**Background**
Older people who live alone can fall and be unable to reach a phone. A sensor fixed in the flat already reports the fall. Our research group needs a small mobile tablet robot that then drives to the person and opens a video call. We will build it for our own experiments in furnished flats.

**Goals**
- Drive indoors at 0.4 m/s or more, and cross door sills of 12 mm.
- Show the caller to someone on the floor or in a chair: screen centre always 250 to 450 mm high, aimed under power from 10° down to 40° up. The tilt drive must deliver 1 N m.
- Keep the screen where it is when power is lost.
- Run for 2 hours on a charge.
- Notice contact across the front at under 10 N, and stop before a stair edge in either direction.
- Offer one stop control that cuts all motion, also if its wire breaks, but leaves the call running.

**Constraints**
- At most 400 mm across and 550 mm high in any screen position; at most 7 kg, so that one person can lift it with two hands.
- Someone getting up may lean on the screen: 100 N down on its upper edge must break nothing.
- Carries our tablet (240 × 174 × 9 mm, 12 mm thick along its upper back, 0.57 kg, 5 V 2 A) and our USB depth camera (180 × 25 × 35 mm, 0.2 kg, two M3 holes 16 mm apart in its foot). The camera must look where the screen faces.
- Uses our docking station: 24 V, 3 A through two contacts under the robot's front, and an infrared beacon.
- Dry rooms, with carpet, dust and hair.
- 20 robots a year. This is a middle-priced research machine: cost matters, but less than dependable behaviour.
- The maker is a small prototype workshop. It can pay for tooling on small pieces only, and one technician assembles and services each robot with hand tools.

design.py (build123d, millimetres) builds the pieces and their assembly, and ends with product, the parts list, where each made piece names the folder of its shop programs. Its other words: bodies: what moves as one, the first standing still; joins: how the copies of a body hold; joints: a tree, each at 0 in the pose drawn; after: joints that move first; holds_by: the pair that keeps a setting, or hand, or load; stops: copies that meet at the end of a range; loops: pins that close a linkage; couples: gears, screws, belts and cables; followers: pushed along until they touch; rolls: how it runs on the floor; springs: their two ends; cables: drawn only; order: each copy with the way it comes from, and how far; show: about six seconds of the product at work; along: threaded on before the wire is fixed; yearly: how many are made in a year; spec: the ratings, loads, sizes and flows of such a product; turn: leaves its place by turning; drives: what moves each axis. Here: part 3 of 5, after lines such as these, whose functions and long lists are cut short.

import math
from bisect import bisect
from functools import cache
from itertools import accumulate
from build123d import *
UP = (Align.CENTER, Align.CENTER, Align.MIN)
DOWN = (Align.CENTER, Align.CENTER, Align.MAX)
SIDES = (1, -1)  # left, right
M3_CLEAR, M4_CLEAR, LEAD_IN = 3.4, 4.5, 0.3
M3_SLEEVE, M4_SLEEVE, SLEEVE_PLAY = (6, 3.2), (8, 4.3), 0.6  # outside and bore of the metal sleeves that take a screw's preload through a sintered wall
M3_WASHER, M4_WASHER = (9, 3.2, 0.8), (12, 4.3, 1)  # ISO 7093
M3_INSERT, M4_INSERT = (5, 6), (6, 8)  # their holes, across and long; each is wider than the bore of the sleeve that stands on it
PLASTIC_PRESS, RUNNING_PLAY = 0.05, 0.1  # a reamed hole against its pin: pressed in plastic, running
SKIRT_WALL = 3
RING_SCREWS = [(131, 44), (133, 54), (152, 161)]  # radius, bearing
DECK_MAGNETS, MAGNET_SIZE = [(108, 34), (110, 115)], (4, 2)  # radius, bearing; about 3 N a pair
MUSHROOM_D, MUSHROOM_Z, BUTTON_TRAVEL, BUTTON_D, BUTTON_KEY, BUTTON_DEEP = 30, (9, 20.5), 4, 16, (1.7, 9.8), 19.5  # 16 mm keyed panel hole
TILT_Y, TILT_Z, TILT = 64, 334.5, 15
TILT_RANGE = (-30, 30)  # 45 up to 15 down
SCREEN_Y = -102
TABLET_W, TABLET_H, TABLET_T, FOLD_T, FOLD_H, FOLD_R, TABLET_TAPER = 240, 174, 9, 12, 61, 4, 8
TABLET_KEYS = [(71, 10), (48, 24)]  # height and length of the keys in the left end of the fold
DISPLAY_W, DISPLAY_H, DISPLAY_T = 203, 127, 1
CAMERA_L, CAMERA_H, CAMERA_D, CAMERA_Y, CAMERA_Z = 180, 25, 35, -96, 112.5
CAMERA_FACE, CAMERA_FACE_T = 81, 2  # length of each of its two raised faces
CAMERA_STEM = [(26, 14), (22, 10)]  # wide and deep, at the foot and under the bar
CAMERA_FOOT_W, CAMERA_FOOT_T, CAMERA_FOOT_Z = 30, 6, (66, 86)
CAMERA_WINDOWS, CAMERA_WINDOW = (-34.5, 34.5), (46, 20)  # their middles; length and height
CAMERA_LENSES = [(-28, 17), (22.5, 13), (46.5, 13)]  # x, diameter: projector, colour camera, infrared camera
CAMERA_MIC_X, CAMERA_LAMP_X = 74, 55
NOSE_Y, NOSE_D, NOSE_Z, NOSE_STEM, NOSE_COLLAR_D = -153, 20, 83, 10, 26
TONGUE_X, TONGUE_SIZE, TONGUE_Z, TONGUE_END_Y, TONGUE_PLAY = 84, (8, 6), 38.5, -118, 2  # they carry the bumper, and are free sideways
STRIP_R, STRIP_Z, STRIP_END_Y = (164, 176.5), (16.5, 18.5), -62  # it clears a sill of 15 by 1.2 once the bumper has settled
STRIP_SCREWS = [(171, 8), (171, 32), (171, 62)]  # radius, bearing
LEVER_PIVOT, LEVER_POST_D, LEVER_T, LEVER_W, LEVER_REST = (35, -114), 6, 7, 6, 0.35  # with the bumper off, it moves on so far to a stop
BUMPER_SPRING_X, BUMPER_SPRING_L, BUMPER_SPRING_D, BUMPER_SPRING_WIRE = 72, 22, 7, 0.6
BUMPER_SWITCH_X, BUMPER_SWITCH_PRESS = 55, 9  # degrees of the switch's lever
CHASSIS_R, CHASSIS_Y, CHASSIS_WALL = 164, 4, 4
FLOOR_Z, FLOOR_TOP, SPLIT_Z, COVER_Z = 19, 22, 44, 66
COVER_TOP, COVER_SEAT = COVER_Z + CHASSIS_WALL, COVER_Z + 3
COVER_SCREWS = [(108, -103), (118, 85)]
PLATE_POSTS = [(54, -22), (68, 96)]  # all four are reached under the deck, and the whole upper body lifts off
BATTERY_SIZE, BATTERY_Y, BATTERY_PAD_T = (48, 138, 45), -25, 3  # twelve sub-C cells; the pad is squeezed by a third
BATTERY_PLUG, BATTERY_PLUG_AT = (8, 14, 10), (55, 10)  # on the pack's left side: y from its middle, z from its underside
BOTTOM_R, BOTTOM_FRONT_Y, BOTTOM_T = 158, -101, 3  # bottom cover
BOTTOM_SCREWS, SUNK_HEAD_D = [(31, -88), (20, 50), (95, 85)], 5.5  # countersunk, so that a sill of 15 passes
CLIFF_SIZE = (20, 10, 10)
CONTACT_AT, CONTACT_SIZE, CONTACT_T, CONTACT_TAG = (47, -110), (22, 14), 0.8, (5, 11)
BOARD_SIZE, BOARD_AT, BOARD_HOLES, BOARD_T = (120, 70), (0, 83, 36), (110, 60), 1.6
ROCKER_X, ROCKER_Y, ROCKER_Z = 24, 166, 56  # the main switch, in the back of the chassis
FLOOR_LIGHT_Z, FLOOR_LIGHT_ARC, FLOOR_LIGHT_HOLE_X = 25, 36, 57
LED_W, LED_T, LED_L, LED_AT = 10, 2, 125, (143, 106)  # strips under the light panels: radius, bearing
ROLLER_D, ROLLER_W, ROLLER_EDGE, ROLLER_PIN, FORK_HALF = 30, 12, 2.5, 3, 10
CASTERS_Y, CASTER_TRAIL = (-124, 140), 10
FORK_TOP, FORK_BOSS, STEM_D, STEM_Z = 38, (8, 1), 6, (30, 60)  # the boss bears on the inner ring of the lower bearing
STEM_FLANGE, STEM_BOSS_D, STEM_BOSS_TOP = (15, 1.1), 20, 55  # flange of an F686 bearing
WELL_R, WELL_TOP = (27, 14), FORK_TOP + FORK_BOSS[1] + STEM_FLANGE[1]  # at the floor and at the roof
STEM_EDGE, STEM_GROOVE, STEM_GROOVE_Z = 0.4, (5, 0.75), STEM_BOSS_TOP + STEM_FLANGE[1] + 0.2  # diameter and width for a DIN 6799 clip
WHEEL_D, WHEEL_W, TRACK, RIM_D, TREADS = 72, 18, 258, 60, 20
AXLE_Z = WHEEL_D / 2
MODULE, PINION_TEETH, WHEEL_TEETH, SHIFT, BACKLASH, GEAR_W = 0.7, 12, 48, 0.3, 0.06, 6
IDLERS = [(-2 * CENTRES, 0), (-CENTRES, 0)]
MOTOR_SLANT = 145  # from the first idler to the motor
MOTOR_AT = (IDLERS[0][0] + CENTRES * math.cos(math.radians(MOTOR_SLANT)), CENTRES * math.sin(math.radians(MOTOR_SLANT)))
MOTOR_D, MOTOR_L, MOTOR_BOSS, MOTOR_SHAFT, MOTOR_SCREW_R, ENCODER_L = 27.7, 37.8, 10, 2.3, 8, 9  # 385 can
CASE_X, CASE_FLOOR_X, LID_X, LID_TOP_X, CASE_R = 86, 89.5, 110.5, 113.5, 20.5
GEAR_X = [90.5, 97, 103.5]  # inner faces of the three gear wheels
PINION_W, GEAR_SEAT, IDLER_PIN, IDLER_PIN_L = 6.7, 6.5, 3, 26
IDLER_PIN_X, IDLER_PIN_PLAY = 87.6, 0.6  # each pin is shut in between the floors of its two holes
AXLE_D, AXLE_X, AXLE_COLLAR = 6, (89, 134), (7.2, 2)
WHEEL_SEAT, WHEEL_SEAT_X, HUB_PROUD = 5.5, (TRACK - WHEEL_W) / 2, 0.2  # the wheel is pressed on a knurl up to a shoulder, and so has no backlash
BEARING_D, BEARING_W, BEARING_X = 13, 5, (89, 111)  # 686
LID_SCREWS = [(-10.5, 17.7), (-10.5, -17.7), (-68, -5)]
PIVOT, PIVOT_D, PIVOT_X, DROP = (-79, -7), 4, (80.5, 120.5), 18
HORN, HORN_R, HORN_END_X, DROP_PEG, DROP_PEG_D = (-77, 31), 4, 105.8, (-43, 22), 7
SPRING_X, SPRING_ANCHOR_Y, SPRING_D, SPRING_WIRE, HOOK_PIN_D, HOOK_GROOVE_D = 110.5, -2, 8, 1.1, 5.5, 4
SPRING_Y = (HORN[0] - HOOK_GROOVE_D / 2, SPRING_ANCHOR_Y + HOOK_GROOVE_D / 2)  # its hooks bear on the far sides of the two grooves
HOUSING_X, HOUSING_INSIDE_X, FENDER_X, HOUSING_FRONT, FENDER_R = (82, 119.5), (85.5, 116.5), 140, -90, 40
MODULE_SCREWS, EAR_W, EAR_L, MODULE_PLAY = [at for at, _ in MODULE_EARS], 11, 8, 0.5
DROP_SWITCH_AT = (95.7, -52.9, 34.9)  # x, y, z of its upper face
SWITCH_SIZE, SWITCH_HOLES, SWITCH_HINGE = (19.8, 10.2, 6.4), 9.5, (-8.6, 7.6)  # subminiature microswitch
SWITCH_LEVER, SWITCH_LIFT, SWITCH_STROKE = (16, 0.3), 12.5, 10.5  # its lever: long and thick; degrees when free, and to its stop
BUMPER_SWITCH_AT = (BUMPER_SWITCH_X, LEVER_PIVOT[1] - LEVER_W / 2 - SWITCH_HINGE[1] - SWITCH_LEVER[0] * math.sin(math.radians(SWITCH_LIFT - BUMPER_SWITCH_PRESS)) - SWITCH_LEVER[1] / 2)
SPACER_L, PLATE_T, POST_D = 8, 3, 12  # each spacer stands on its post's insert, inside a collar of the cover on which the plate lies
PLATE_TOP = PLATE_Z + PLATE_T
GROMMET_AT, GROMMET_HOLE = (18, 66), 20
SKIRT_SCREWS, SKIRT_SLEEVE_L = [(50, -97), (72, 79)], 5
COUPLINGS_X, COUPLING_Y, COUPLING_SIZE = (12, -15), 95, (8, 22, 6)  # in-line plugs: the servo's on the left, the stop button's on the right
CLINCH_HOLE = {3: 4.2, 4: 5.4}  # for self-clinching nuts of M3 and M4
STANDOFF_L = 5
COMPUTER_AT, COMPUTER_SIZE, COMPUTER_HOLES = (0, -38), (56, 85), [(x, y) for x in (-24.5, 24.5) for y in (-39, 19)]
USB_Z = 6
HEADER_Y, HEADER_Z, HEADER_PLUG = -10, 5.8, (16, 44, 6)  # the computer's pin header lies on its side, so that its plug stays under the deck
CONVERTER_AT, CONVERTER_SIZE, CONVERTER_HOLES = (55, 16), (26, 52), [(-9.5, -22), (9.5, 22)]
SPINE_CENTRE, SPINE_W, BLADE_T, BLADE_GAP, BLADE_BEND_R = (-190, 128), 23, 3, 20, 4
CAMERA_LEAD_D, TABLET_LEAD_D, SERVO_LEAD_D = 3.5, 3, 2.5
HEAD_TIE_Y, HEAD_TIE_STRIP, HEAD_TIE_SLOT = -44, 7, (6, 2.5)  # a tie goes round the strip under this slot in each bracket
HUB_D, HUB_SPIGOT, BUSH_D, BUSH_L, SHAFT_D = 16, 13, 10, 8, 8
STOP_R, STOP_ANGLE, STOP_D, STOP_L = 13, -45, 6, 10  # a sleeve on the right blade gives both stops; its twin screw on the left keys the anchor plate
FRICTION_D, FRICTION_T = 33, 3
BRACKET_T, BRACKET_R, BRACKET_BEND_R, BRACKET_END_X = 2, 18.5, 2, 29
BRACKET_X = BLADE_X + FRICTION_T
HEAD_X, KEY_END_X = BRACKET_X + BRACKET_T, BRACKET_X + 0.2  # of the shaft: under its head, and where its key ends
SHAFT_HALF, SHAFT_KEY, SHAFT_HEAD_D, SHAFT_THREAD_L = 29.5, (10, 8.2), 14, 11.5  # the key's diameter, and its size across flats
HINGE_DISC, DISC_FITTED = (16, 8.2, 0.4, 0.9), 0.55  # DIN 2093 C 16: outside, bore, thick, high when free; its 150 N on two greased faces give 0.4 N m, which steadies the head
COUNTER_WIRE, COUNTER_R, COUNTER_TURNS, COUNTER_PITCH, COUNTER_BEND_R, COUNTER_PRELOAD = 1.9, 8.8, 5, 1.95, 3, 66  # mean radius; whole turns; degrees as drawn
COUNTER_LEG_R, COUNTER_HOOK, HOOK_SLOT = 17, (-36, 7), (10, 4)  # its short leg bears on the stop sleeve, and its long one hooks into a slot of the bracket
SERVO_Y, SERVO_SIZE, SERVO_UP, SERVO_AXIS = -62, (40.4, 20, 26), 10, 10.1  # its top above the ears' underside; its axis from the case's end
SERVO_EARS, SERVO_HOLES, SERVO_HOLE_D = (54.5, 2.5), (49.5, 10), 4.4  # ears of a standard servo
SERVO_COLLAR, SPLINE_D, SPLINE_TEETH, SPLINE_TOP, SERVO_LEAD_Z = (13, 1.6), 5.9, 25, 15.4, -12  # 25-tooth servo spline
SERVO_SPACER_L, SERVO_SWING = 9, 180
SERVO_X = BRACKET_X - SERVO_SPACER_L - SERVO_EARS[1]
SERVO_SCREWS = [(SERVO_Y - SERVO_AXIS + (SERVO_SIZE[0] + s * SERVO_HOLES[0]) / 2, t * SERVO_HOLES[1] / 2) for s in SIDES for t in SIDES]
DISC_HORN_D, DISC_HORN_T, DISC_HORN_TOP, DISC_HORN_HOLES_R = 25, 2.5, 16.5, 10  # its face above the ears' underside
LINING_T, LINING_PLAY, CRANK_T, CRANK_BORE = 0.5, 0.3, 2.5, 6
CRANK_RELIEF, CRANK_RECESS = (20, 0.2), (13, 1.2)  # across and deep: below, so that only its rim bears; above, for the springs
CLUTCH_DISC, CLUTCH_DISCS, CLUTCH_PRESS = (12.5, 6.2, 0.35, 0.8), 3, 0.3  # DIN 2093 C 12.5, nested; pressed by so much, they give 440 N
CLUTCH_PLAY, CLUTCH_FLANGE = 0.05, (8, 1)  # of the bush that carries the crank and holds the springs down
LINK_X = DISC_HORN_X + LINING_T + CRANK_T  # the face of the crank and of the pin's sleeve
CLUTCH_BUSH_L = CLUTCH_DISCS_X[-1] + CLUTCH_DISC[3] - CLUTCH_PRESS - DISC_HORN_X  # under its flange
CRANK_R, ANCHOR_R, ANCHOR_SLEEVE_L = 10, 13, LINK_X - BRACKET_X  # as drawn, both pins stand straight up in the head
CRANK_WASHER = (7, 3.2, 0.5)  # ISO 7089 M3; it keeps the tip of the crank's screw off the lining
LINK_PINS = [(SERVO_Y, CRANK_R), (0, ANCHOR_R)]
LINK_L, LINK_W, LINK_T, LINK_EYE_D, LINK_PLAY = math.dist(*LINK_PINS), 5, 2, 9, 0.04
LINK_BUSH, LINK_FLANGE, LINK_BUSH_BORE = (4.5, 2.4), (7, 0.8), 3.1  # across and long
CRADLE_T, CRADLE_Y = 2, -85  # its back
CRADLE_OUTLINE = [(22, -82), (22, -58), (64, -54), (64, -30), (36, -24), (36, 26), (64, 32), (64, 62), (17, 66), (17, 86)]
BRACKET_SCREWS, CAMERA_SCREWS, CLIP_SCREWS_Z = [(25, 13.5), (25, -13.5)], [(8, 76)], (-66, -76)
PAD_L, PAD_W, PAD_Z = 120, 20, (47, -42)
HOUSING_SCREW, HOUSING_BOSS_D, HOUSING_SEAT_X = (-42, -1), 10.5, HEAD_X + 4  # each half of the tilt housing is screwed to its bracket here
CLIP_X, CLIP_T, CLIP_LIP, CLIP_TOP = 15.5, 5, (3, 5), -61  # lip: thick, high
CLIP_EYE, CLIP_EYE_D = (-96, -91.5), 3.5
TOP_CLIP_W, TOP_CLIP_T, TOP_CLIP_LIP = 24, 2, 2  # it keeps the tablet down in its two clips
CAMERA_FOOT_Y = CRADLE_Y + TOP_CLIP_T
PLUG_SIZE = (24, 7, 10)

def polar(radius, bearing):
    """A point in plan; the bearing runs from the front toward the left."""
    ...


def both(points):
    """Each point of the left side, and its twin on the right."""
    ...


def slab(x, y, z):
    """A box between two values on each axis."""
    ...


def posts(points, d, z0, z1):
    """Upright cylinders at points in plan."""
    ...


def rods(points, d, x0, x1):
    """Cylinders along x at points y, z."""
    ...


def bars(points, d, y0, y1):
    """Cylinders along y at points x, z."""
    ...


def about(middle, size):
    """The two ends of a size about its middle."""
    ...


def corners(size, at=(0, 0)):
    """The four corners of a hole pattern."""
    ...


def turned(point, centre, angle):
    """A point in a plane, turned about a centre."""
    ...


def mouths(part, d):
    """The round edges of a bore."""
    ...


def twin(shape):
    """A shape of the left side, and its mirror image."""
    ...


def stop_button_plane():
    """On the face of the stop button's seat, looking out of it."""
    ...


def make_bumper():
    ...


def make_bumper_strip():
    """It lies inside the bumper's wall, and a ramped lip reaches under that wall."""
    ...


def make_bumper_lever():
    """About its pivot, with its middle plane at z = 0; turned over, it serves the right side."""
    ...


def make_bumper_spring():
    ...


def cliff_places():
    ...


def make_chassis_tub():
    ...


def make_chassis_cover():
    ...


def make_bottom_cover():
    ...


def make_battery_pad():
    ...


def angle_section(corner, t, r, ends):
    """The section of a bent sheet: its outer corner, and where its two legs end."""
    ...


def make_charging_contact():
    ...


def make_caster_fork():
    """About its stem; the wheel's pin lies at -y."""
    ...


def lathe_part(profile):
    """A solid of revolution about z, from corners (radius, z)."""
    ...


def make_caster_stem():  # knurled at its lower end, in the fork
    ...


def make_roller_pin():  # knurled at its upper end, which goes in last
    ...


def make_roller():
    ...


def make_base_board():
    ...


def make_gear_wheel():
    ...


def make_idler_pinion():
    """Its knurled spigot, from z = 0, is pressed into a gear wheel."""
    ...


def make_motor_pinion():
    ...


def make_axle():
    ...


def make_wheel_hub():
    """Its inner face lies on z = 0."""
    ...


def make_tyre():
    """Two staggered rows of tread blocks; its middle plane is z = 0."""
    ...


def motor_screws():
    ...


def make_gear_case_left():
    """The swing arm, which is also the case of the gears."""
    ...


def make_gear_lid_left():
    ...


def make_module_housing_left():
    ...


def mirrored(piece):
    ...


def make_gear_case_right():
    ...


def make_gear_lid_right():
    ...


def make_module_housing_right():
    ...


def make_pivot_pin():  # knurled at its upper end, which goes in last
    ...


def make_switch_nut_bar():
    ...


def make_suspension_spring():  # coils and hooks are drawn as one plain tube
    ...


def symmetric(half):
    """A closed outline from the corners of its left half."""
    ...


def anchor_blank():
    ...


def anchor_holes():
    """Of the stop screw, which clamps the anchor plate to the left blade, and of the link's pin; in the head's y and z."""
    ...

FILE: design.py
def make_anchor_plate():
    """It stands fast round the shaft, carries the link's pin, and is the left friction face."""
    stop, pin = anchor_holes()
    with BuildPart() as plate:
        with BuildSketch():
            add(anchor_blank())
        extrude(amount=FRICTION_T)
        add(posts([(0, 0)], SHAFT_D + RUNNING_PLAY, 0, FRICTION_T) + posts([stop], M3_SLEEVE[1], 0, FRICTION_T) + posts([pin], 3, 0, FRICTION_T), mode=Mode.SUBTRACT)  # M3
        chamfer(mouths(plate, SHAFT_D + RUNNING_PLAY).sort_by(Axis.Z)[0], LEAD_IN)
    return plate.part


def link_blank():
    with BuildSketch() as link:
        Rectangle(LINK_L, LINK_W, align=(Align.MIN, Align.CENTER))
        with Locations((0, 0), (LINK_L, 0)):
            Circle(LINK_EYE_D / 2)
        fillet(link.vertices().filter_by(lambda v: abs(abs(v.Y) - LINK_W / 2) < 0.001), 3)
    return link.sketch


def make_tilt_link():
    with BuildPart() as link:
        with BuildSketch():
            add(link_blank())
        extrude(amount=LINK_T)
        add(posts([(0, 0), (LINK_L, 0)], LINK_BUSH[0], 0, LINK_T), mode=Mode.SUBTRACT)  # reamed
    return link.part


def make_link_bush():
    """Its screw clamps it, and the link swings on it under its flange."""
    with BuildPart() as bush:
        add(posts([(0, 0)], LINK_BUSH[0] - LINK_PLAY, 0, LINK_BUSH[1]) + posts([(0, 0)], LINK_FLANGE[0], LINK_BUSH[1], LINK_BUSH[1] + LINK_FLANGE[1]))
        chamfer(bush.edges().group_by(Axis.Z)[0], LEAD_IN / 2)
        Hole(LINK_BUSH_BORE / 2)
    return bush.part


def lining_face():
    with BuildSketch() as lining:
        Circle(DISC_HORN_D / 2)
        Circle((CRANK_BORE + LINING_PLAY) / 2, mode=Mode.SUBTRACT)
    return lining.sketch


def make_clutch_lining():
    """It lies between the horn and the crank, centred by the bush, and is kept free of grease."""
    with BuildPart() as lining:
        with BuildSketch():
            add(lining_face())
        extrude(amount=LINING_T)
    return lining.part


def make_clutch_crank():
    """Its rim bears on the lining at z = 0, and it turns on the bush when the clutch slips."""
    with BuildPart() as crank:
        Cylinder(DISC_HORN_D / 2, CRANK_T, align=UP)
        Cylinder(CRANK_RELIEF[0] / 2, CRANK_RELIEF[1], align=UP, mode=Mode.SUBTRACT)
        with Locations((0, 0, CRANK_T)):
            CounterBoreHole(CRANK_BORE / 2, CRANK_RECESS[0] / 2, CRANK_RECESS[1])  # the bore is reamed
        chamfer(mouths(crank, CRANK_BORE).sort_by(Axis.Z)[-1], LEAD_IN / 2)
        with Locations((0, CRANK_R, CRANK_T)):
            Hole(1.5)  # M3 for the link's pin
    return crank.part


def make_clutch_bush():
    """The horn's screw clamps it to the horn, so its length alone sets the springs' force."""
    with BuildPart() as bush:
        Cylinder((CRANK_BORE - CLUTCH_PLAY) / 2, CLUTCH_BUSH_L, align=UP)
        chamfer(bush.edges().group_by(Axis.Z)[0], LEAD_IN)
        with Locations((0, 0, CLUTCH_BUSH_L)):
            Cylinder(CLUTCH_FLANGE[0] / 2, CLUTCH_FLANGE[1], align=UP)
        Hole(LINK_BUSH_BORE / 2)
    return bush.part


def bracket_side(keyed):
    """A bracket of the head behind its bend; the ends of the lower curved slot are the stops of the tilt."""
    root, width = CRADLE_Y + BRACKET_T + BRACKET_BEND_R, STOP_D + 0.4
    spare = math.degrees((width - STOP_D) / 2 / STOP_R)
    with BuildSketch() as side:
        Circle(BRACKET_R)
        Rectangle(-root, 2 * BRACKET_R, align=(Align.MAX, Align.CENTER))
        SlotArc(Edge.make_circle(STOP_R, start_angle=STOP_ANGLE + TILT + TILT_RANGE[0] + spare, end_angle=STOP_ANGLE + TILT + TILT_RANGE[1] - spare), width, mode=Mode.SUBTRACT)
        with Locations((SERVO_Y, 0)):  # on the left the servo's output passes through it; on the right it only saves weight
            Circle(SERVO_COLLAR[0] / 2 + 0.2, mode=Mode.SUBTRACT)
        with Locations((HEAD_TIE_Y, HEAD_TIE_STRIP + HEAD_TIE_SLOT[1] / 2 - BRACKET_R)):
            SlotOverall(*HEAD_TIE_SLOT, mode=Mode.SUBTRACT)
        if keyed:
            add(Face(Wire.make_circle(SHAFT_KEY[0] / 2 + 0.1)) & Face.make_rect(SHAFT_KEY[1] + 0.2, 20), mode=Mode.SUBTRACT)
            with Locations((COUNTER_HOOK[0], COUNTER_HOOK[1] + (COUNTER_WIRE - HOOK_SLOT[1]) / 2)):
                SlotOverall(*HOOK_SLOT, mode=Mode.SUBTRACT)
        else:
            Circle(SHAFT_D / 2 + 0.1, mode=Mode.SUBTRACT)
            SlotArc(Edge.make_circle(ANCHOR_R, start_angle=90 - TILT_RANGE[1], end_angle=90 - TILT_RANGE[0]), STOP_D + 1, mode=Mode.SUBTRACT)  # the link's pin passes through this
    return side.sketch


def head_bracket(keyed):
    with BuildPart() as bracket:
        with BuildSketch(Plane.YZ.offset(BRACKET_X)):
            add(bracket_side(keyed))
        extrude(amount=BRACKET_T)
        with BuildSketch():
            add(angle_section((BRACKET_X, CRADLE_Y), BRACKET_T, BRACKET_BEND_R, (BRACKET_END_X, CRADLE_Y + BRACKET_T + BRACKET_BEND_R + 1)))
        extrude(amount=BRACKET_R, both=True)
        add(bars(BRACKET_SCREWS, M3_CLEAR, CRADLE_Y, CRADLE_Y + BRACKET_T), mode=Mode.SUBTRACT)
        add(rods([HOUSING_SCREW], 3, BRACKET_X, HEAD_X) + rods([] if keyed else SERVO_SCREWS, 4, BRACKET_X, HEAD_X), mode=Mode.SUBTRACT)  # M3; M4
    return bracket.part


def make_head_bracket_left():
    return head_bracket(keyed=False)


def make_head_bracket_right():
    return mirrored(head_bracket(keyed=True))


def cradle_blank():
    """The cradle as the laser leaves it; its y is the head's z."""
    with BuildSketch() as cradle:
        Polygon(*symmetric(CRADLE_OUTLINE), align=None)
        fillet(cradle.vertices(), 3)
        with Locations(*both([(CLIP_X, z) for z in CLIP_SCREWS_Z])):
            Circle(M3_CLEAR / 2, mode=Mode.SUBTRACT)
    return cradle.sketch


def make_cradle():
    with BuildPart() as cradle:
        with BuildSketch():
            add(cradle_blank())
        extrude(amount=CRADLE_T)
        add(posts(both(BRACKET_SCREWS + CAMERA_SCREWS), CLINCH_HOLE[3], 0, CRADLE_T), mode=Mode.SUBTRACT)  # for clinch nuts
    return cradle.part


def tablet_pad(thickness):
    with BuildPart() as pad:
        with BuildSketch():
            RectangleRounded(PAD_L, PAD_W, 2)
        extrude(amount=thickness)
    return pad.part


def make_upper_pad():
    return tablet_pad(CRADLE_Y - CRADLE_T - SCREEN_Y - FOLD_T)


def make_lower_pad():
    return tablet_pad(CRADLE_Y - CRADLE_T - SCREEN_Y - TABLET_T)


def clip_side():
    """A hook under the tablet; x and y are the head's y and z."""
    front, back, edge = SCREEN_Y - CLIP_LIP[0], CRADLE_Y - CRADLE_T, -TABLET_H / 2
    with BuildSketch() as clip:
        with BuildLine():
            Polyline((back, edge - 1), (back, CLIP_TOP), (SCREEN_Y + TABLET_T + 0.2, CLIP_TOP), (SCREEN_Y + TABLET_T + 0.2, edge), (SCREEN_Y - 0.2, edge), (SCREEN_Y - 0.2, edge + CLIP_LIP[1]), (front, edge + CLIP_LIP[1]), (front, edge - 1))
            TangentArc((front, edge - 1), (back, edge - 1), tangent=(0, -1))
        make_face()
        fillet([v for v in clip.vertices() if v.Y > edge + 1], 1.2)
    return clip.sketch


def make_tablet_clip():
    with BuildPart() as clip:
        with BuildSketch():
            add(clip_side())
        extrude(amount=CLIP_T)
        add(posts([CLIP_EYE], CLIP_EYE_D, 0, CLIP_T) + rods([(z, CLIP_T / 2) for z in CLIP_SCREWS_Z], 3, SCREEN_Y + TABLET_T, CRADLE_Y), mode=Mode.SUBTRACT)  # eye; M3
    return clip.part


def make_top_clip():
    """In the head's coordinates: it lies under the camera's foot, and hooks over the rounded top of the tablet."""
    front, top = SCREEN_Y - 0.1, TABLET_H / 2 + 0.1
    with BuildPart() as clip:
        with BuildSketch(Plane.YZ) as side:
            Polygon((CAMERA_FOOT_Y, CAMERA_FOOT_Z[0]), (CAMERA_FOOT_Y, top + TOP_CLIP_T), (front - TOP_CLIP_T, top + TOP_CLIP_T), (front - TOP_CLIP_T, top - 2 * FOLD_R),
                    (front, top - 2 * FOLD_R), (front, top), (CRADLE_Y, top), (CRADLE_Y, CAMERA_FOOT_Z[0]), align=None)
            fillet(side.vertices().sort_by_distance((front, top, 0))[0], FOLD_R)
            fillet(side.vertices().sort_by_distance((front - TOP_CLIP_T, top + TOP_CLIP_T, 0))[0], FOLD_R + TOP_CLIP_T)
        extrude(amount=TOP_CLIP_W / 2, both=True)
        nose = SCREEN_Y - 0.5, SCREEN_Y + FOLD_R  # its lip ends on the round, next to flush with the glass
        add([slab(about(0, TOP_CLIP_W), (SCREEN_Y - 5, nose[0]), (0, TABLET_H)), slab(about(0, TOP_CLIP_W), nose, (0, TABLET_H / 2 - TOP_CLIP_LIP))], mode=Mode.SUBTRACT)
        add(bars(both(CAMERA_SCREWS), M3_CLEAR, CRADLE_Y, CAMERA_FOOT_Y), mode=Mode.SUBTRACT)
    return clip.part


# ======================================================================== bought parts
def cross_screw(d, length, head_d, head_h, point):
    with BuildPart() as screw:
        Cylinder(head_d / 2, head_h, align=UP)
        fillet(screw.edges().group_by(Axis.Z)[-1], 0.5 * head_h)
        add(lathe_part([(0, 0), (d / 2, 0), (d / 2, point - length), (max(d / 2 - point * 0.5, 0.3), -length), (0, -length)]))
        add([slab(about(0, a), about(0, b), (head_h / 2, head_h)) for a, b in ((d, d / 4), (d / 4, d))], mode=Mode.SUBTRACT)
    return screw.part


def make_tapping_screw():  # 2.9 x 9.5
    return cross_screw(2.9, 9.5, 5.5, 2.4, 2.3)


def make_sunk_screw():  # ISO 7050, 2.9 x 9.5
    with BuildPart() as screw:
        add(lathe_part([(0, 0), (SUNK_HEAD_D / 2, 0), (1.45, 1.45 - SUNK_HEAD_D / 2), (1.45, -7.2), (0.3, -9.5), (0, -9.5)]))
        add([slab(about(0, a), about(0, b), (-1, 0)) for a, b in ((2.9, 0.7), (0.7, 2.9))], mode=Mode.SUBTRACT)
    return screw.part


def make_small_tapping_screw():  # 2.2 x 11
    return cross_screw(2.2, 11, 4.2, 1.8, 1.8)


def make_pan_screw(length):  # ISO 7045 M2.5
    return cross_screw(2.5, length, 5, 2.1, 0.3)


def make_button_screw(d, length):  # ISO 7380
    with BuildPart() as screw:
        with BuildSketch(Plane.XZ):
            with BuildLine():
                Polyline((0.4 * d, 0.55 * d), (0, 0.55 * d), (0, -length), (0.38 * d, -length), (d / 2, 0.12 * d - length), (d / 2, 0), (0.95 * d, 0), (0.95 * d, 0.08 * d))
                ThreePointArc((0.95 * d, 0.08 * d), (0.72 * d, 0.36 * d), (0.4 * d, 0.55 * d))
            make_face()
        revolve(axis=Axis.Z)
        with BuildSketch(Plane.XY.offset(0.55 * d)):
            RegularPolygon(0.32 * d, 6, major_radius=False)
        extrude(amount=-0.35 * d, mode=Mode.SUBTRACT)
    return screw.part


def make_cap_screw():  # ISO 10642 M3 x 8
    with BuildPart() as screw:
        add(lathe_part([(0, 0), (3.36, 0), (1.5, -1.86), (1.5, -7.7), (1.2, -8), (0, -8)]))
        with BuildSketch():
            RegularPolygon(1, 6, major_radius=False)
        extrude(amount=-1.1, mode=Mode.SUBTRACT)
    return screw.part


def make_switch_screw():  # ISO 4762 M2 x 14
    with BuildPart() as screw:
        add(lathe_part([(0, 2), (1.7, 2), (1.9, 1.8), (1.9, 0), (1, 0), (1, -13.8), (0.8, -14), (0, -14)]))
        with BuildSketch(Plane.XY.offset(2)):
            RegularPolygon(0.75, 6, major_radius=False)
        extrude(amount=-1, mode=Mode.SUBTRACT)
    return screw.part


def make_clinch_nut(d, outer, height):  # its body stands on z = 0, and its shank lies in the sheet
    return lathe_part([(d / 2, -0.9), (CLINCH_HOLE[d] / 2, -0.9), (CLINCH_HOLE[d] / 2, 0), (outer / 2, 0), (outer / 2, height), (d / 2, height)])


def make_grommet():  # 20 x 15; its groove begins at z = 0
    with BuildPart() as grommet:
        add(sleeve(25, 15, -2, PLATE_T + 2))
        fillet(grommet.edges().filter_by(GeomType.CIRCLE), 0.8)
        add(sleeve(26, GROMMET_HOLE, 0, PLATE_T), mode=Mode.SUBTRACT)
    return grommet.part


def cable_tie(wide, high):
    """2.5 wide, drawn tight round a bundle along y; its head lies at +x."""
    with BuildPart() as tie:
        Box(wide + 2, 2.5, high + 2)
        fillet(tie.edges().filter_by(Axis.Y), 1)
        Box(wide, 2.5, high, mode=Mode.SUBTRACT)
        add(slab((wide / 2, wide / 2 + 3.6), about(0, 4.7), about(0, 4.5)))
    return tie.part


def sleeve(outer, bore, z0, z1):
    return lathe_part([(bore / 2, z0), (outer / 2, z0), (outer / 2, z1), (bore / 2, z1)])


def make_dowel(d, length):
    with BuildPart() as pin:
        Cylinder(d / 2, length, align=UP)
        chamfer(pin.edges().filter_by(GeomType.CIRCLE), 0.3)
    return pin.part


def make_stem_clip():  # DIN 6799, 5
    with BuildPart() as clip:
        with BuildSketch():
            Circle(5.5)
            Circle(STEM_GROOVE[0] / 2, mode=Mode.SUBTRACT)
            Polygon((0, 2.1), (1.9, 2.1), (6, 3.7), (6, -3.7), (1.9, -2.1), (0, -2.1), align=None, mode=Mode.SUBTRACT)
        extrude(amount=0.7)
    return clip.part


def make_stem_bearing_ring():  # the outer ring of an F686; its flange stands on z = 0
    (flange, thick), bore = STEM_FLANGE, 8.3
    return lathe_part([(bore / 2, 0), (flange / 2, 0), (flange / 2, thick), (BEARING_D / 2, thick), (BEARING_D / 2, BEARING_W), (bore / 2, BEARING_W)])


def hexagon(across, bore, length):
    with BuildPart() as part:
        with BuildSketch():
            RegularPolygon(across / 2, 6, major_radius=False)
            Circle(bore / 2, mode=Mode.SUBTRACT)
        extrude(amount=length)
    return part.part


def make_locknut():  # ISO 7040 M8
    with BuildPart() as nut:
        add(hexagon(13, 8, 6.8))
        add(lathe_part([(4, 6.8), (6.1, 6.8), (5.2, 9.2), (4, 9.2)]))
    return nut.part


def make_standoff():  # M2.5, male and female
    with BuildPart() as standoff:
        add(hexagon(5, 2.5, STANDOFF_L))
        add(posts([(0, 0)], 2.5, -PLATE_T, 1))
    return standoff.part


def make_hinge_bush():  # wrapped, 8 x 10 x 8; its bore as pressed in
    with BuildPart() as bush:
        add(sleeve(BUSH_D, SHAFT_D + 0.06, 0, BUSH_L))
        chamfer(bush.edges().filter_by(GeomType.CIRCLE), 0.2)
    return bush.part


def make_insert(d, size):  # it ends flush at z = 0
    return sleeve(size[0], d, -size[1], 0)


def make_servo():  # the underside of its ears lies on z = 0, and its longer end at -x
    length, width, height = SERVO_SIZE
    middle = SERVO_AXIS - length / 2
    with BuildPart() as servo:
        add(slab(about(middle, length), about(0, width), (SERVO_UP - height, SERVO_UP)))
        fillet(servo.edges().filter_by(Axis.Z), 1)
        with BuildSketch():
            with Locations((middle, 0)):
                RectangleRounded(SERVO_EARS[0], width, 1.6)
            with Locations(*corners(SERVO_HOLES, (middle, 0))):
                Circle(SERVO_HOLE_D / 2, mode=Mode.SUBTRACT)
        extrude(amount=SERVO_EARS[1])
        add(posts([(0, 0)], SERVO_COLLAR[0], SERVO_UP, SERVO_UP + SERVO_COLLAR[1]))
        add(posts([(0, 0)], SPLINE_D + 0.1, SERVO_UP - 3, SPLINE_TOP), mode=Mode.SUBTRACT)
    return servo.part


def servo_spline(z0):
    with BuildPart() as spline:
        with BuildSketch(Plane.XY.offset(z0)):
            Polygon(*[turned((SPLINE_D / 2 - 0.3 * (k % 2), 0), (0, 0), 180 * k / SPLINE_TEETH) for k in range(2 * SPLINE_TEETH)], align=None)
        extrude(amount=SPLINE_TOP - z0)
    return spline.part


def make_servo_output():
    with BuildPart() as output:
        add([servo_spline(SERVO_UP + SERVO_COLLAR[1]), *posts([(0, 0)], SPLINE_D, SERVO_UP - 3, SERVO_UP + SERVO_COLLAR[1])])
        add(posts([(0, 0)], 3, SPLINE_TOP - 6, SPLINE_TOP), mode=Mode.SUBTRACT)  # M3
    return output.part


def make_servo_horn():  # an aluminium disc with four M3 holes
    low, top = SERVO_UP + SERVO_COLLAR[1] + 0.5, DISC_HORN_TOP
    with BuildPart() as horn:
        add(posts([(0, 0)], 9, low, top) + posts([(0, 0)], DISC_HORN_D, top - DISC_HORN_T, top))
        add([servo_spline(low), *posts([(0, 0)], M3_SLEEVE[1], low, top)], mode=Mode.SUBTRACT)
        with Locations(Plane.XY.offset(top)):
            with PolarLocations(DISC_HORN_HOLES_R, 4):
                Hole(1.5)
    return horn.part


def make_stop_button_body():  # its collar seats on z = 0
    with BuildPart() as body:
        Cylinder(BUTTON_D / 2 + 2, 4, align=UP)
        fillet(body.edges().group_by(Axis.Z)[-1], 1)
        add(posts([(0, 0)], BUTTON_D, -10, 0) + posts([(0, 0)], BUTTON_D - 1.5, 4 - BUTTON_DEEP, 0) + [slab(about(0, BUTTON_KEY[0]), (0, BUTTON_KEY[1] - 0.1), (-1, 0))])
        add([slab(about(x, 0.5), about(0, 2.8), (-BUTTON_DEEP, 4 - BUTTON_DEEP)) for x in about(0, 6)])  # solder tabs
        add(posts([(0, 0)], BUTTON_D - 3.8, -BUTTON_TRAVEL, 4), mode=Mode.SUBTRACT)
    return body.part


def make_stop_button_head():
    with BuildPart() as head:
        add(posts([(0, 0)], MUSHROOM_D, *MUSHROOM_Z))
        fillet(head.edges().group_by(Axis.Z)[-1], 6)
        fillet(head.edges().group_by(Axis.Z)[0], 1.5)
        add(posts([(0, 0)], BUTTON_D - 4, 0, MUSHROOM_Z[0]))
    return head.part


def make_stop_button_nut():
    with BuildPart() as nut:
        add(sleeve(BUTTON_D + 3.5, BUTTON_D, -4, 0))
        with PolarLocations(BUTTON_D / 2 + 1.75, 4):
            Box(1.6, 2, 8, mode=Mode.SUBTRACT)
    return nut.part


def make_lead_coupling():  # both halves, plugged together along y
    with BuildPart() as coupling:
        Box(*COUPLING_SIZE, align=UP)
        chamfer(coupling.edges().filter_by(Axis.Y), 0.5)
        add(slab(about(0, 3), (-2, 7), (COUPLING_SIZE[2], COUPLING_SIZE[2] + 1.5)))  # latch
        add(slab(about(0, 5), about(0, COUPLING_SIZE[1]), about(COUPLING_SIZE[2] / 2, 3)), mode=Mode.SUBTRACT)
    return coupling.part


def make_disc_spring(outer, bore, thick, free):  # its outer edge stands on z = 0; it is drawn free, and so reaches into the nut or flange that presses it
    return lathe_part([(outer / 2, 0), (outer / 2, thick), (bore / 2, free), (bore / 2, free - thick)])


def make_switch_case():
    length, height, thick = SWITCH_SIZE
    with BuildPart() as case:
        add(slab(about(0, length), (-2.9, height - 2.9), (0, thick)))
        chamfer(case.edges().filter_by(Axis.Z), 0.4)
        add([slab(about(x, 0.5), (-9.3, -2.9), about(thick / 2, 3.2)) for x in (-8, 0.8, 8)])  # solder terminals
        add(posts([(x, 0) for x in about(0, SWITCH_HOLES)], 2.35, 0, thick) + posts([SWITCH_HINGE], 1.3, *about(thick / 2, 3.8)) + [slab(about(-2.5, 2.9), (4.5, height), about(thick / 2, 2.1))], mode=Mode.SUBTRACT)
    return case.part


def switch_lever(pressed):
    middle = SWITCH_SIZE[2] / 2
    with BuildPart() as lever:
        with Locations(Location((*SWITCH_HINGE, middle), (0, 0, SWITCH_LIFT - pressed))):
            Cylinder(0.6, 3.6)
            Box(*SWITCH_LEVER, 3.6, align=(Align.MIN, Align.CENTER, Align.CENTER))
        add(Pos(*SWITCH_HINGE) * Rot(0, 0, -pressed) * bars([(6.1, middle)], 2, -1.3, 1.25)[0])  # plunger
    return lever.part


def make_rocker_housing():  # 21 x 15 rocker; its rim seats on z = 0
    with BuildPart() as housing:
        Box(21, 15, 2, align=UP)
        fillet(housing.edges().filter_by(Axis.Z), 1)
        Box(18.9, 12.7, 12.5, align=DOWN)
        with BuildSketch(Plane.XZ):  # snap wedges
            Polygon((9.4, -1.7), (10.15, -2.9), (9.4, -8), align=None)
            mirror(about=Plane.YZ)
        extrude(amount=2.8, both=True)
        add([slab(about(x, 0.8), about(0, 4.8), (-20, -12.5)) for x in (0, 7)])
        add([slab(about(0, 16.9), about(0, 11.3), (-4.6, 2))] + bars([(0, 1)], 1.3, -6.1, 6.1), mode=Mode.SUBTRACT)
    return housing.part


def make_rocker():  # about its pivot
    with BuildPart() as rocker:
        with BuildSketch(Plane.XZ):
            Circle(8.3)
            Polygon((0, 1.3), (8.3, 2.8), (8.3, -2), (-8.3, -2), (-8.3, 2.8), align=None, mode=Mode.INTERSECT)
        extrude(amount=5.5, both=True)
        add(bars([(0, 0)], 1.2, -6.05, 6.05))
    return rocker.part


def make_motor():  # 385 can; its face lies on z = 0
    with BuildPart() as motor:
        Cylinder(MOTOR_D / 2, MOTOR_L - 5.5, align=DOWN)
        fillet(motor.edges().group_by(Axis.Z)[-1], 0.9)
        Cylinder(MOTOR_D / 2 - 0.5, MOTOR_L, align=DOWN)
        Cylinder(MOTOR_BOSS / 2, 2, align=UP)
        add(posts([(0, 0)], MOTOR_SHAFT + 0.06, -MOTOR_L, 2) + posts([(x, 0) for x in about(0, 2 * MOTOR_SCREW_R)], 2.5, -3.5, 0), mode=Mode.SUBTRACT)
    return motor.part


def make_motor_shaft():  # with the encoder's magnet disc
    with BuildPart() as shaft:
        add(posts([(0, 0)], MOTOR_SHAFT, -MOTOR_L - ENCODER_L + 2, 12) + posts([(0, 0)], 13, -MOTOR_L - ENCODER_L + 2, -MOTOR_L - 3))
    return shaft.part


def make_encoder():  # Hall sensors and a six-pole socket on the motor's end cap
    with BuildPart() as encoder:
        add(sleeve(MOTOR_D - 1, 5, -MOTOR_L - 1.6, -MOTOR_L))
        add([Rot(0, 0, a) * slab((7.5, 9), about(0, 4), (-MOTOR_L - 6, -MOTOR_L - 1)) for a in (90, 180)] + [slab(about(0, 12), (-11.5, -7.5), (-MOTOR_L - ENCODER_L + 2, -MOTOR_L - 1))])
    return encoder.part


def make_battery():
    with BuildPart() as pack:
        Box(*BATTERY_SIZE, align=UP)
        fillet(pack.edges().filter_by(Axis.Y), 5)
        with Locations((BATTERY_SIZE[0] / 2, *BATTERY_PLUG_AT)):  # its three-pole socket with the lead's plug in it
            Box(*BATTERY_PLUG, align=(Align.MIN, Align.CENTER, Align.MIN))
    return pack.part


def make_cliff_sensor():
    with BuildPart() as sensor:
        Box(*CLIFF_SIZE, align=UP)
        add(posts([(x, 0) for x in about(0, 9)], 5, 0, 1.5), mode=Mode.SUBTRACT)  # emitter and receiver
    return sensor.part


def make_nose_lens():
    return lathe_part([(0, -6), (NOSE_STEM / 2 - 0.5, -6), (NOSE_STEM / 2, -5.5), (NOSE_STEM / 2, 0), (NOSE_D / 2 - 1.5, 0), (NOSE_D / 2 - 1, 3.5), (0, 3.5)])


def make_nose_cap():
    with BuildPart() as cap:
        Cylinder(NOSE_D / 2, 2.2, align=UP)
        fillet(cap.edges().group_by(Axis.Z)[-1], 1.5)
    return cap.part


def led_strip(length):
    with BuildPart() as strip:
        Box(length, LED_W, LED_T - 1.4, align=UP)
        with GridLocations(length / 8, 1, 8, 1):
            Box(5, 5, LED_T, align=UP)
    return strip.part


def make_floor_light():  # a like strip, bent round the back of the chassis
    with BuildPart() as strip:
        with BuildSketch(Plane.XZ.rotated((0, 0, 90 - FLOOR_LIGHT_ARC / 2))):
            with Locations((CHASSIS_R, 0)):
                Rectangle(LED_T - 1.4, LED_W, align=(Align.MIN, Align.MIN))
        revolve(axis=Axis.Z, revolution_arc=FLOOR_LIGHT_ARC)
        with PolarLocations(CHASSIS_R + 0.3, 6, start_angle=90 - 15, angular_range=36):
            add(slab((0, LED_T - 0.3), about(0, 5), about(LED_W / 2, 5)))
    return strip.part

def make_computer():
    edge, end = COMPUTER_SIZE[0] / 2, COMPUTER_SIZE[1] / 2 + 2
    with BuildPart() as computer:
        with BuildSketch():
            RectangleRounded(*COMPUTER_SIZE, 3)
            with Locations(*COMPUTER_HOLES):
                Circle(2.7 / 2, mode=Mode.SUBTRACT)
        extrude(amount=BOARD_T)
        add([slab(about(x, w), (end - d, end), (BOARD_T, BOARD_T + h)) for x, w, d, h in ((-17.5, 16, 21, 13.5), (1, 14, 17, 15), (19, 14, 17, 15))])  # network and USB sockets
        add([slab(about(0, 22), about(-12, 22), (BOARD_T, 5))] + [slab(about(x, 1.2), about(-12, 22), (5, 12)) for x in range(-10, 11, 4)])  # heat sink
        add(slab((edge - 10, edge), about(HEADER_Y, HEADER_PLUG[1] + 3), about(HEADER_Z, 2 * (HEADER_Z - BOARD_T))))  # keyed box header
        add(slab((edge - 6, edge), about(HEADER_Y, HEADER_PLUG[1] + 0.1), about(HEADER_Z, HEADER_PLUG[2] + 0.1)), mode=Mode.SUBTRACT)
        add(slab(about(1, 12.2), (end - 12.2, end), about(USB_Z, 4.7)), mode=Mode.SUBTRACT)
    return computer.part


def make_header_plug():  # a crimp housing; its nose lies on x = 0
    with BuildPart() as plug:
        Box(*HEADER_PLUG, align=(Align.MIN, Align.CENTER, Align.CENTER))
        chamfer(plug.edges().group_by(Axis.X)[0], LEAD_IN)
    return plug.part


def make_usb_plug():  # USB-A; it points to -y
    with BuildPart() as plug:
        add(slab(about(0, 16), (0, 24), about(0, 8)))
        fillet(plug.edges().filter_by(Axis.Y), 2)
        add(slab(about(0, 12), (-12, 0), about(0, 4.5)))
    return plug.part


def make_converter():
    with BuildPart() as converter:
        with BuildSketch():
            RectangleRounded(*CONVERTER_SIZE, 1.5)
            with Locations(*CONVERTER_HOLES):
                Circle(2.7 / 2, mode=Mode.SUBTRACT)
        extrude(amount=BOARD_T)
        add([slab(about(-4, 12), about(0, 12), (BOARD_T, 8.5)), slab(about(7.5, 8), about(0, 10), (BOARD_T, 5))] + posts([(0, 12), (0, -12)], 8, BOARD_T, 10))  # choke, switch and capacitors
        add([slab(about(0, 10), about(y, 7), (BOARD_T, 10)) for y in (-21.5, 21.5)])  # terminals
    return converter.part


def make_tablet():
    """In the head's coordinates. Its back tapers toward the sides, and is folded over at the top."""
    top, fold_x = TABLET_H / 2, TABLET_W / 2 - 4
    with BuildPart() as tablet:
        for y, narrower in ((0, 0), (3, 0), (FOLD_T, 2 * TABLET_TAPER)):
            with BuildSketch(Plane.XZ.offset(-SCREEN_Y - y)):
                RectangleRounded(TABLET_W - narrower, TABLET_H, 4)
        loft(ruled=True)
        chamfer(tablet.faces().sort_by(Axis.Y)[0].edges(), 0.8)
        add(twin(slab((TABLET_W / 2 - TABLET_TAPER - 2, fold_x), (SCREEN_Y + 3, SCREEN_Y + FOLD_T - 1), (top - FOLD_H, top - FOLD_R))))  # ends of the fold
        with BuildSketch(Plane.YZ):
            Polygon((SCREEN_Y - 1, -top - 1), (SCREEN_Y + TABLET_T, -top - 1), (SCREEN_Y + TABLET_T, top - FOLD_H), (SCREEN_Y + FOLD_T + 1, top - FOLD_H), (SCREEN_Y + FOLD_T + 1, top - FOLD_R),
                    (SCREEN_Y - 1, top - FOLD_R), align=None)
            with Locations((SCREEN_Y + FOLD_T / 2, top)):
                RectangleRounded(FOLD_T, FOLD_H / 2, FOLD_R, align=(Align.CENTER, Align.MAX))
        extrude(amount=TABLET_W, both=True, mode=Mode.INTERSECT)
        add([slab((fold_x, fold_x + 0.6), about(SCREEN_Y + FOLD_T - 2.5, 2), about(z, length)) for z, length in TABLET_KEYS])
        add(slab(about(0, TABLET_W), (SCREEN_Y, SCREEN_Y + 0.3), about(top - FOLD_R - 1, 0.4)), mode=Mode.SUBTRACT)  # seam between the glass and the fold
        cuts = [slab(about(0, DISPLAY_W), (SCREEN_Y, SCREEN_Y + DISPLAY_T), about(0, DISPLAY_H))] + bars([(0, 75)], 3, SCREEN_Y, SCREEN_Y + 0.5)  # display and front camera
        add(cuts + [slab(about(0, 18.2), about(SCREEN_Y + TABLET_T / 2, 3.2), (-TABLET_H / 2, 6.2 - TABLET_H / 2))], mode=Mode.SUBTRACT)  # dock socket
    return tablet.part


def make_display():
    with BuildPart() as display:
        Box(DISPLAY_W, DISPLAY_T, DISPLAY_H, align=(Align.CENTER, Align.MIN, Align.CENTER))
    return display.part


def make_tablet_plug():
    with BuildPart() as plug:
        Box(*PLUG_SIZE, align=DOWN)
        fillet(plug.edges().filter_by(Axis.Y).group_by(Axis.Z)[0], 3)
        Box(18, 3, 6, align=UP)
        add(posts([(0, 0)], 4.5, -PLUG_SIZE[2] - 4, -PLUG_SIZE[2]))
    return plug.part


def make_camera():
    """In the head's coordinates: the bar, and its foot behind the cradle."""
    with BuildPart() as camera:
        with BuildSketch(Plane.XZ.offset(-CAMERA_Y - CAMERA_FACE_T)):
            with Locations((0, CAMERA_Z)):
                SlotOverall(CAMERA_L, CAMERA_H)
        extrude(amount=CAMERA_FACE_T - CAMERA_D)
        fillet(camera.faces().sort_by(Axis.Y)[-1].edges(), 7)
        with BuildSketch(Plane.XZ.offset(-CAMERA_Y)):  # two raised faces, with a waist between them
            with Locations(*both([((CAMERA_L - CAMERA_FACE) / 2, CAMERA_Z)])):
                SlotOverall(CAMERA_FACE - 0.6, CAMERA_H - 0.6)
        extrude(amount=-CAMERA_FACE_T)
        fillet(camera.edges().group_by(Axis.Y)[0], 1.2)
        with BuildSketch(Plane.XZ.offset(-CAMERA_Y)):
            with Locations(*[(x, CAMERA_Z) for x in CAMERA_WINDOWS]):
                SlotOverall(*CAMERA_WINDOW)
            with Locations(*both([(CAMERA_MIC_X, CAMERA_Z - 3)])):
                Circle(1.5)
        extrude(amount=-CAMERA_FACE_T, mode=Mode.SUBTRACT)
        for z, size in zip((CAMERA_FOOT_Z[1] - 4, CAMERA_Z - CAMERA_H / 2 + 1), CAMERA_STEM):
            with BuildSketch(Plane.XY.offset(z)):
                with Locations((0, CAMERA_FOOT_Y)):
                    RectangleRounded(*size, 2, align=(Align.CENTER, Align.MIN))
        loft()
        add(slab(about(0, CAMERA_FOOT_W), (CAMERA_FOOT_Y, CAMERA_FOOT_Y + CAMERA_FOOT_T), CAMERA_FOOT_Z))
        add(bars(both(CAMERA_SCREWS), M3_CLEAR, CAMERA_FOOT_Y, CAMERA_FOOT_Y + CAMERA_FOOT_T), mode=Mode.SUBTRACT)
    return camera.part


def camera_window(middle):
    with BuildPart() as window:
        with BuildSketch():
            SlotOverall(*CAMERA_WINDOW)
            with Locations(*[(x - middle, 0) for x, _ in CAMERA_LENSES if x * middle > 0]):
                Circle(CAMERA_LENSES[middle > 0][1] / 2, mode=Mode.SUBTRACT)
            if middle > 0:
                with Locations((CAMERA_LAMP_X - middle, 0)):  # status lamp
                    Circle(1, mode=Mode.SUBTRACT)
        extrude(amount=0.8)
    return window.part


def camera_lens(d):
    with BuildPart() as lens:
        Cylinder(d / 2, 1.2, align=UP)
        chamfer(lens.edges().group_by(Axis.Z)[-1], 0.4)
    return lens.part


# ======================================================================== places
HEAD = Pos(0, TILT_Y, TILT_Z) * Rot(-TILT, 0, 0)
MODULES = Pos(0, 0, AXLE_Z)
OVER = Rot(180, 0, 0)  # upside down
FORWARD, BACKWARD = Rot(90, 0, 0), Rot(-90, 0, 0)  # z toward -y, toward +y
STANDOFF_TOP = PLATE_TOP + STANDOFF_L


def across(side, x, at, turn=0):
    """A place on an axis along x, at y, z: its z points outward, and its x is turned from +y toward +z."""
    return Plane((side * x, *at), x_dir=(0, *turned((1, 0), (0, 0), turn)), z_dir=(side, 0, 0)).location


def in_modules(x, points, turn=0):
    """Such places in the left wheel module, then in the right one."""
    return [MODULES * across(s, x, at, turn) for s in SIDES for at in points]


HALF_TOOTH = 180 / WHEEL_TEETH
MOTORS = [MODULES * across(s, CASE_X, MOTOR_AT, MOTOR_SLANT - 90 * s) for s in SIDES]  # both sockets look back and down
GEAR_WHEELS = [MODULES * across(s, x, at, turn + HALF_TOOTH) for s in SIDES for x, at, turn in zip(GEAR_X, [*IDLERS, (0, 0)], (MOTOR_SLANT, 180, 180))]
IDLER_PINIONS = [MODULES * across(s, x, at) for s in SIDES for x, at in zip(GEAR_X, IDLERS)]
BEARINGS = [MODULES * across(s, x, (0, 0)) for s in SIDES for x in BEARING_X]
BUMPER_SWITCHES = [Pos(s * BUMPER_SWITCH_AT[0], BUMPER_SWITCH_AT[1], TONGUE_Z - s * SWITCH_SIZE[2] / 2) * Rot(0, 90 - 90 * s, 0) for s in SIDES]
DROP_SWITCHES = [MODULES * Pos(*DROP_SWITCH_AT) * OVER, MODULES * Pos(-DROP_SWITCH_AT[0], DROP_SWITCH_AT[1], DROP_SWITCH_AT[2] - SWITCH_SIZE[2]) * Rot(0, 0, 180)]
MAIN_SWITCH, STOP_BUTTON = Pos(ROCKER_X, ROCKER_Y, ROCKER_Z) * BACKWARD, stop_button_plane().location
CASTER_AXLES = [(y - CASTER_TRAIL, ROLLER_D / 2) for y in CASTERS_Y]
STEM_BEARINGS = [place for y in CASTERS_Y for place in (Pos(0, y, WELL_TOP - STEM_FLANGE[1]), Pos(0, y, STEM_BOSS_TOP + STEM_FLANGE[1]) * OVER)]
HINGE = (TILT_Y, TILT_Z)
NUT_X = HEAD_X + DISC_FITTED
SERVO = HEAD * across(1, SERVO_X, (SERVO_Y, 0), 180)
LINK = HEAD * across(1, LINK_X + (LINK_BUSH[1] - LINK_T) / 2, LINK_PINS[0], math.degrees(math.asin((ANCHOR_R - CRANK_R) / LINK_L)))
WASHER_T = 0.3  # ISO 7089 M2
SWITCH_TOPS = [(s * x, y, z) for x, y, z in ((*DROP_SWITCH_AT[:2], AXLE_Z + FENDER_R), (*BUMPER_SWITCH_AT, TONGUE_Z + SWITCH_SIZE[2] / 2)) for s in SIDES]  # the faces under their washers
HEAD_TIE_SIZE, HEAD_TIE_Z = (BRACKET_T + CAMERA_LEAD_D, HEAD_TIE_STRIP), HEAD_TIE_STRIP / 2 - BRACKET_R
HEADER_AT = (COMPUTER_AT[0] + COMPUTER_SIZE[0] / 2 - 6, COMPUTER_AT[1] + HEADER_Y, STANDOFF_TOP + HEADER_Z)

if __name__ == "__main__":
    tapping, small_tapping, motor_screw, board_screw = make_tapping_screw(), make_small_tapping_screw(), make_pan_screw(6), make_pan_screw(5)
    m3x6, m3x8, m3x10, m3x12, m3x14, m3x16, m4x8, m4x12, m4x16 = (make_button_screw(*size) for size in ((3, 6), (3, 8), (3, 10), (3, 12), (3, 14), (3, 16), (4, 8), (4, 12), (4, 16)))
    m3_clinch, m4_clinch, switch_screw, switch_washer, nut_bar = make_clinch_nut(3, 6.3, 1.5), make_clinch_nut(4, 7.9, 2), make_switch_screw(), sleeve(5, 2.2, 0, WASHER_T), make_switch_nut_bar()
    head_tie, sunk_screw, coupling, link_bush = cable_tie(*HEAD_TIE_SIZE), make_sunk_screw(), make_lead_coupling(), make_link_bush()
    fork, stem, stem_clip, flanged_ring = make_caster_fork(), make_caster_stem(), make_stem_clip(), make_stem_bearing_ring()
    neck_insert, ring_insert, post_insert, magnet = make_insert(3, (4, 6)), make_insert(3, M3_INSERT), make_insert(4, M4_INSERT), make_dowel(*MAGNET_SIZE)
    gear_wheel, idler_pinion, motor_pinion, axle, wheel_hub, tyre = make_gear_wheel(), make_idler_pinion(), make_motor_pinion(), make_axle(), make_wheel_hub(), make_tyre()
    motor, motor_shaft, encoder, suspension_spring = make_motor(), make_motor_shaft(), make_encoder(), make_suspension_spring()
    outer_ring, inner_ring = sleeve(BEARING_D, 8.3, 0, BEARING_W), sleeve(8.2, AXLE_D, 0, BEARING_W)
    idler_pin, pivot_pin, roller_pin = make_dowel(IDLER_PIN, IDLER_PIN_L), make_pivot_pin(), make_roller_pin()
    switch_case, free_lever, pressed_lever = make_switch_case(), switch_lever(0), switch_lever(BUMPER_SWITCH_PRESS)
    roller, lever, bumper_spring = make_roller(), make_bumper_lever(), make_bumper_spring()
    contact, cliff_sensor, spacer, standoff, converter = make_charging_contact(), make_cliff_sensor(), sleeve(*M4_SLEEVE, 0, SPACER_L), make_standoff(), make_converter()
    strip, tie, bush = led_strip(LED_L), hexagon(5.5, 3, BLADE_GAP), make_hinge_bush()
    cap_screw, clip, lens = make_cap_screw(), make_tablet_clip(), camera_lens(CAMERA_LENSES[1][1])
    ring_sleeve, skirt_sleeve, anchor_sleeve = sleeve(*M3_SLEEVE, 0, SKIRT_WALL), sleeve(*M4_SLEEVE, 0, SKIRT_SLEEVE_L), sleeve(*M3_SLEEVE, 0, ANCHOR_SLEEVE_L)
    m3_washer, m4_washer, crank_washer = (sleeve(outer, bore, 0, thick) for outer, bore, thick in (M3_WASHER, M4_WASHER, CRANK_WASHER))
    servo_spacer, clutch_spring = sleeve(*M4_SLEEVE, 0, SERVO_SPACER_L), make_disc_spring(*CLUTCH_DISC)
    ring_screws, magnets = both([polar(*s) for s in RING_SCREWS]), both([polar(*m) for m in DECK_MAGNETS])
    switch_holes = [(x, y, z) for middle, y, z in SWITCH_TOPS for x in about(middle, SWITCH_HOLES)]
    assembly = Compound(children=[
        Pos() * make_chassis_tub(),  # Chassis tub-1
        Pos() * make_chassis_cover(),  # Chassis cover-1
        *[Pos(*p, COVER_SEAT) * tapping for p in both(COVER_SCREWS)],  # Cover screw
        *[Pos(*p, COVER_Z) * post_insert for p in both(PLATE_POSTS)],  # Post insert
        Pos(0, BATTERY_Y, FLOOR_Z) * make_battery(),  # Battery-1
        Pos(0, BATTERY_Y, COVER_Z - BATTERY_PAD_T) * make_battery_pad(),  # Battery pad-1
        Pos(0, 0, FLOOR_Z - BOTTOM_T) * make_bottom_cover(),  # Bottom cover-1
        *[Pos(*p, FLOOR_Z - BOTTOM_T + 0.1) * OVER * sunk_screw for p in both(BOTTOM_SCREWS)],  # Bottom screw
        *[Pos(s * CONTACT_AT[0], CONTACT_AT[1], FLOOR_Z - CONTACT_T) * Rot(0, 0, 90 - 90 * s) * contact for s in SIDES],  # Charging contact
        *[Pos(*p, FLOOR_Z - CONTACT_T) * OVER * tapping for p in both([CONTACT_AT])],  # Contact screw
        *[place * cliff_sensor for place in cliff_places()],  # Cliff sensor
        Pos(*BOARD_AT) * make_base_board(),  # Base board-1
        *[Pos(*p, BOARD_AT[2] + BOARD_T) * tapping for p in corners(BOARD_HOLES, BOARD_AT)],  # Base board screw
        Pos(0, CHASSIS_Y, FLOOR_LIGHT_Z) * make_floor_light(),  # Floor light strip-1
        *[place * flanged_ring for place in STEM_BEARINGS],  # Stem bearing outer ring
        *[place * inner_ring for place in STEM_BEARINGS],  # Stem bearing inner ring
        *[Pos(0, y, 0) * fork for y in CASTERS_Y],  # Caster fork
        *[Pos(0, y, STEM_Z[0]) * stem for y in CASTERS_Y],  # Caster stem
        *[Pos(0, y, STEM_GROOVE_Z + 0.02) * stem_clip for y in CASTERS_Y],  # Stem clip
        *[across(1, -ROLLER_W / 2, at) * roller for at in CASTER_AXLES],  # Roller
        *[across(1, -FORK_HALF, at) * roller_pin for at in CASTER_AXLES],  # Roller pin
        MAIN_SWITCH * make_rocker_housing(),  # Main switch-1
        MAIN_SWITCH * Pos(0, 0, 1) * Rot(0, 10, 0) * make_rocker(),  # Main switch rocker-1
        MODULES * make_module_housing_left(),  # Module housing left-1
        MODULES * make_module_housing_right(),  # Module housing right-1
        *[Pos(s * x, y, FLOOR_Z) * OVER * tapping for s in SIDES for x, y in MODULE_SCREWS],  # Module screw
        MODULES * make_gear_case_left(),  # Gear case left-1
        MODULES * make_gear_case_right(),  # Gear case right-1
        MODULES * make_gear_lid_left(),  # Gear lid left-1
        MODULES * make_gear_lid_right(),  # Gear lid right-1
        *[place * small_tapping for place in in_modules(LID_TOP_X, LID_SCREWS)],  # Lid screw
        *[place * motor for place in MOTORS],  # Wheel motor
        *[place * motor_shaft for place in MOTORS],  # Motor shaft
        *[place * encoder for place in MOTORS],  # Motor encoder
        *[place * motor_screw for place in in_modules(CASE_FLOOR_X, motor_screws())],  # Motor screw with thread lock
        *[place * motor_pinion for place in in_modules(GEAR_X[0] - 0.4, [MOTOR_AT], MOTOR_SLANT + 180)],  # Motor pinion
        *[place * gear_wheel for place in GEAR_WHEELS],  # Gear wheel
        *[place * idler_pinion for place in IDLER_PINIONS],  # Idler pinion
        *[place * idler_pin for place in in_modules(IDLER_PIN_X, IDLERS)],  # Idler pin
        *[place * outer_ring for place in BEARINGS],  # Bearing outer ring
        *[place * inner_ring for place in BEARINGS],  # Bearing inner ring
        *[place * axle for place in in_modules(AXLE_X[0], [(0, 0)])],  # Axle
        *[place * wheel_hub for place in in_modules(WHEEL_SEAT_X, [(0, 0)])],  # Wheel hub
        *[place * tyre for place in in_modules(TRACK / 2, [(0, 0)])],  # Tyre
        *[place * m3_washer for place in in_modules(AXLE_X[1] + HUB_PROUD, [(0, 0)])],  # Wheel washer
        *[place * m3x6 for place in in_modules(AXLE_X[1] + HUB_PROUD + M3_WASHER[2], [(0, 0)])],  # Wheel screw with thread lock
        *[place * pivot_pin for place in in_modules(PIVOT_X[0], [PIVOT])],  # Pivot pin
        *[MODULES * Pos(s * SPRING_X, SPRING_Y[0], HORN[1]) * BACKWARD * suspension_spring for s in SIDES],  # Suspension spring
        *[place * switch_case for place in DROP_SWITCHES],  # Drop switch
        *[place * free_lever for place in DROP_SWITCHES],  # Drop switch lever
        Pos() * make_bumper(),  # Bumper-1
        Pos() * make_bumper_strip(),  # Bumper strip-1
        *[Pos(*p, STRIP_Z[0] + 0.1) * OVER * sunk_screw for p in both([polar(*s) for s in STRIP_SCREWS])],  # Strip screw
        Pos(0, NOSE_Y, NOSE_Z) * make_nose_lens(),  # Dock receiver lens-1
        Pos(0, NOSE_Y, NOSE_Z + 3.5) * make_nose_cap(),  # Dock receiver cap-1
        *[Pos(s * LEVER_PIVOT[0], LEVER_PIVOT[1], TONGUE_Z) * Rot(0, 90 - 90 * s, 0) * lever for s in SIDES],  # Bumper lever
        *[Pos(s * BUMPER_SPRING_X, LEVER_PIVOT[1] + LEVER_W / 2, TONGUE_Z) * BACKWARD * bumper_spring for s in SIDES],  # Bumper spring
        *[place * switch_case for place in BUMPER_SWITCHES],  # Bumper switch
        *[place * pressed_lever for place in BUMPER_SWITCHES],  # Bumper switch lever
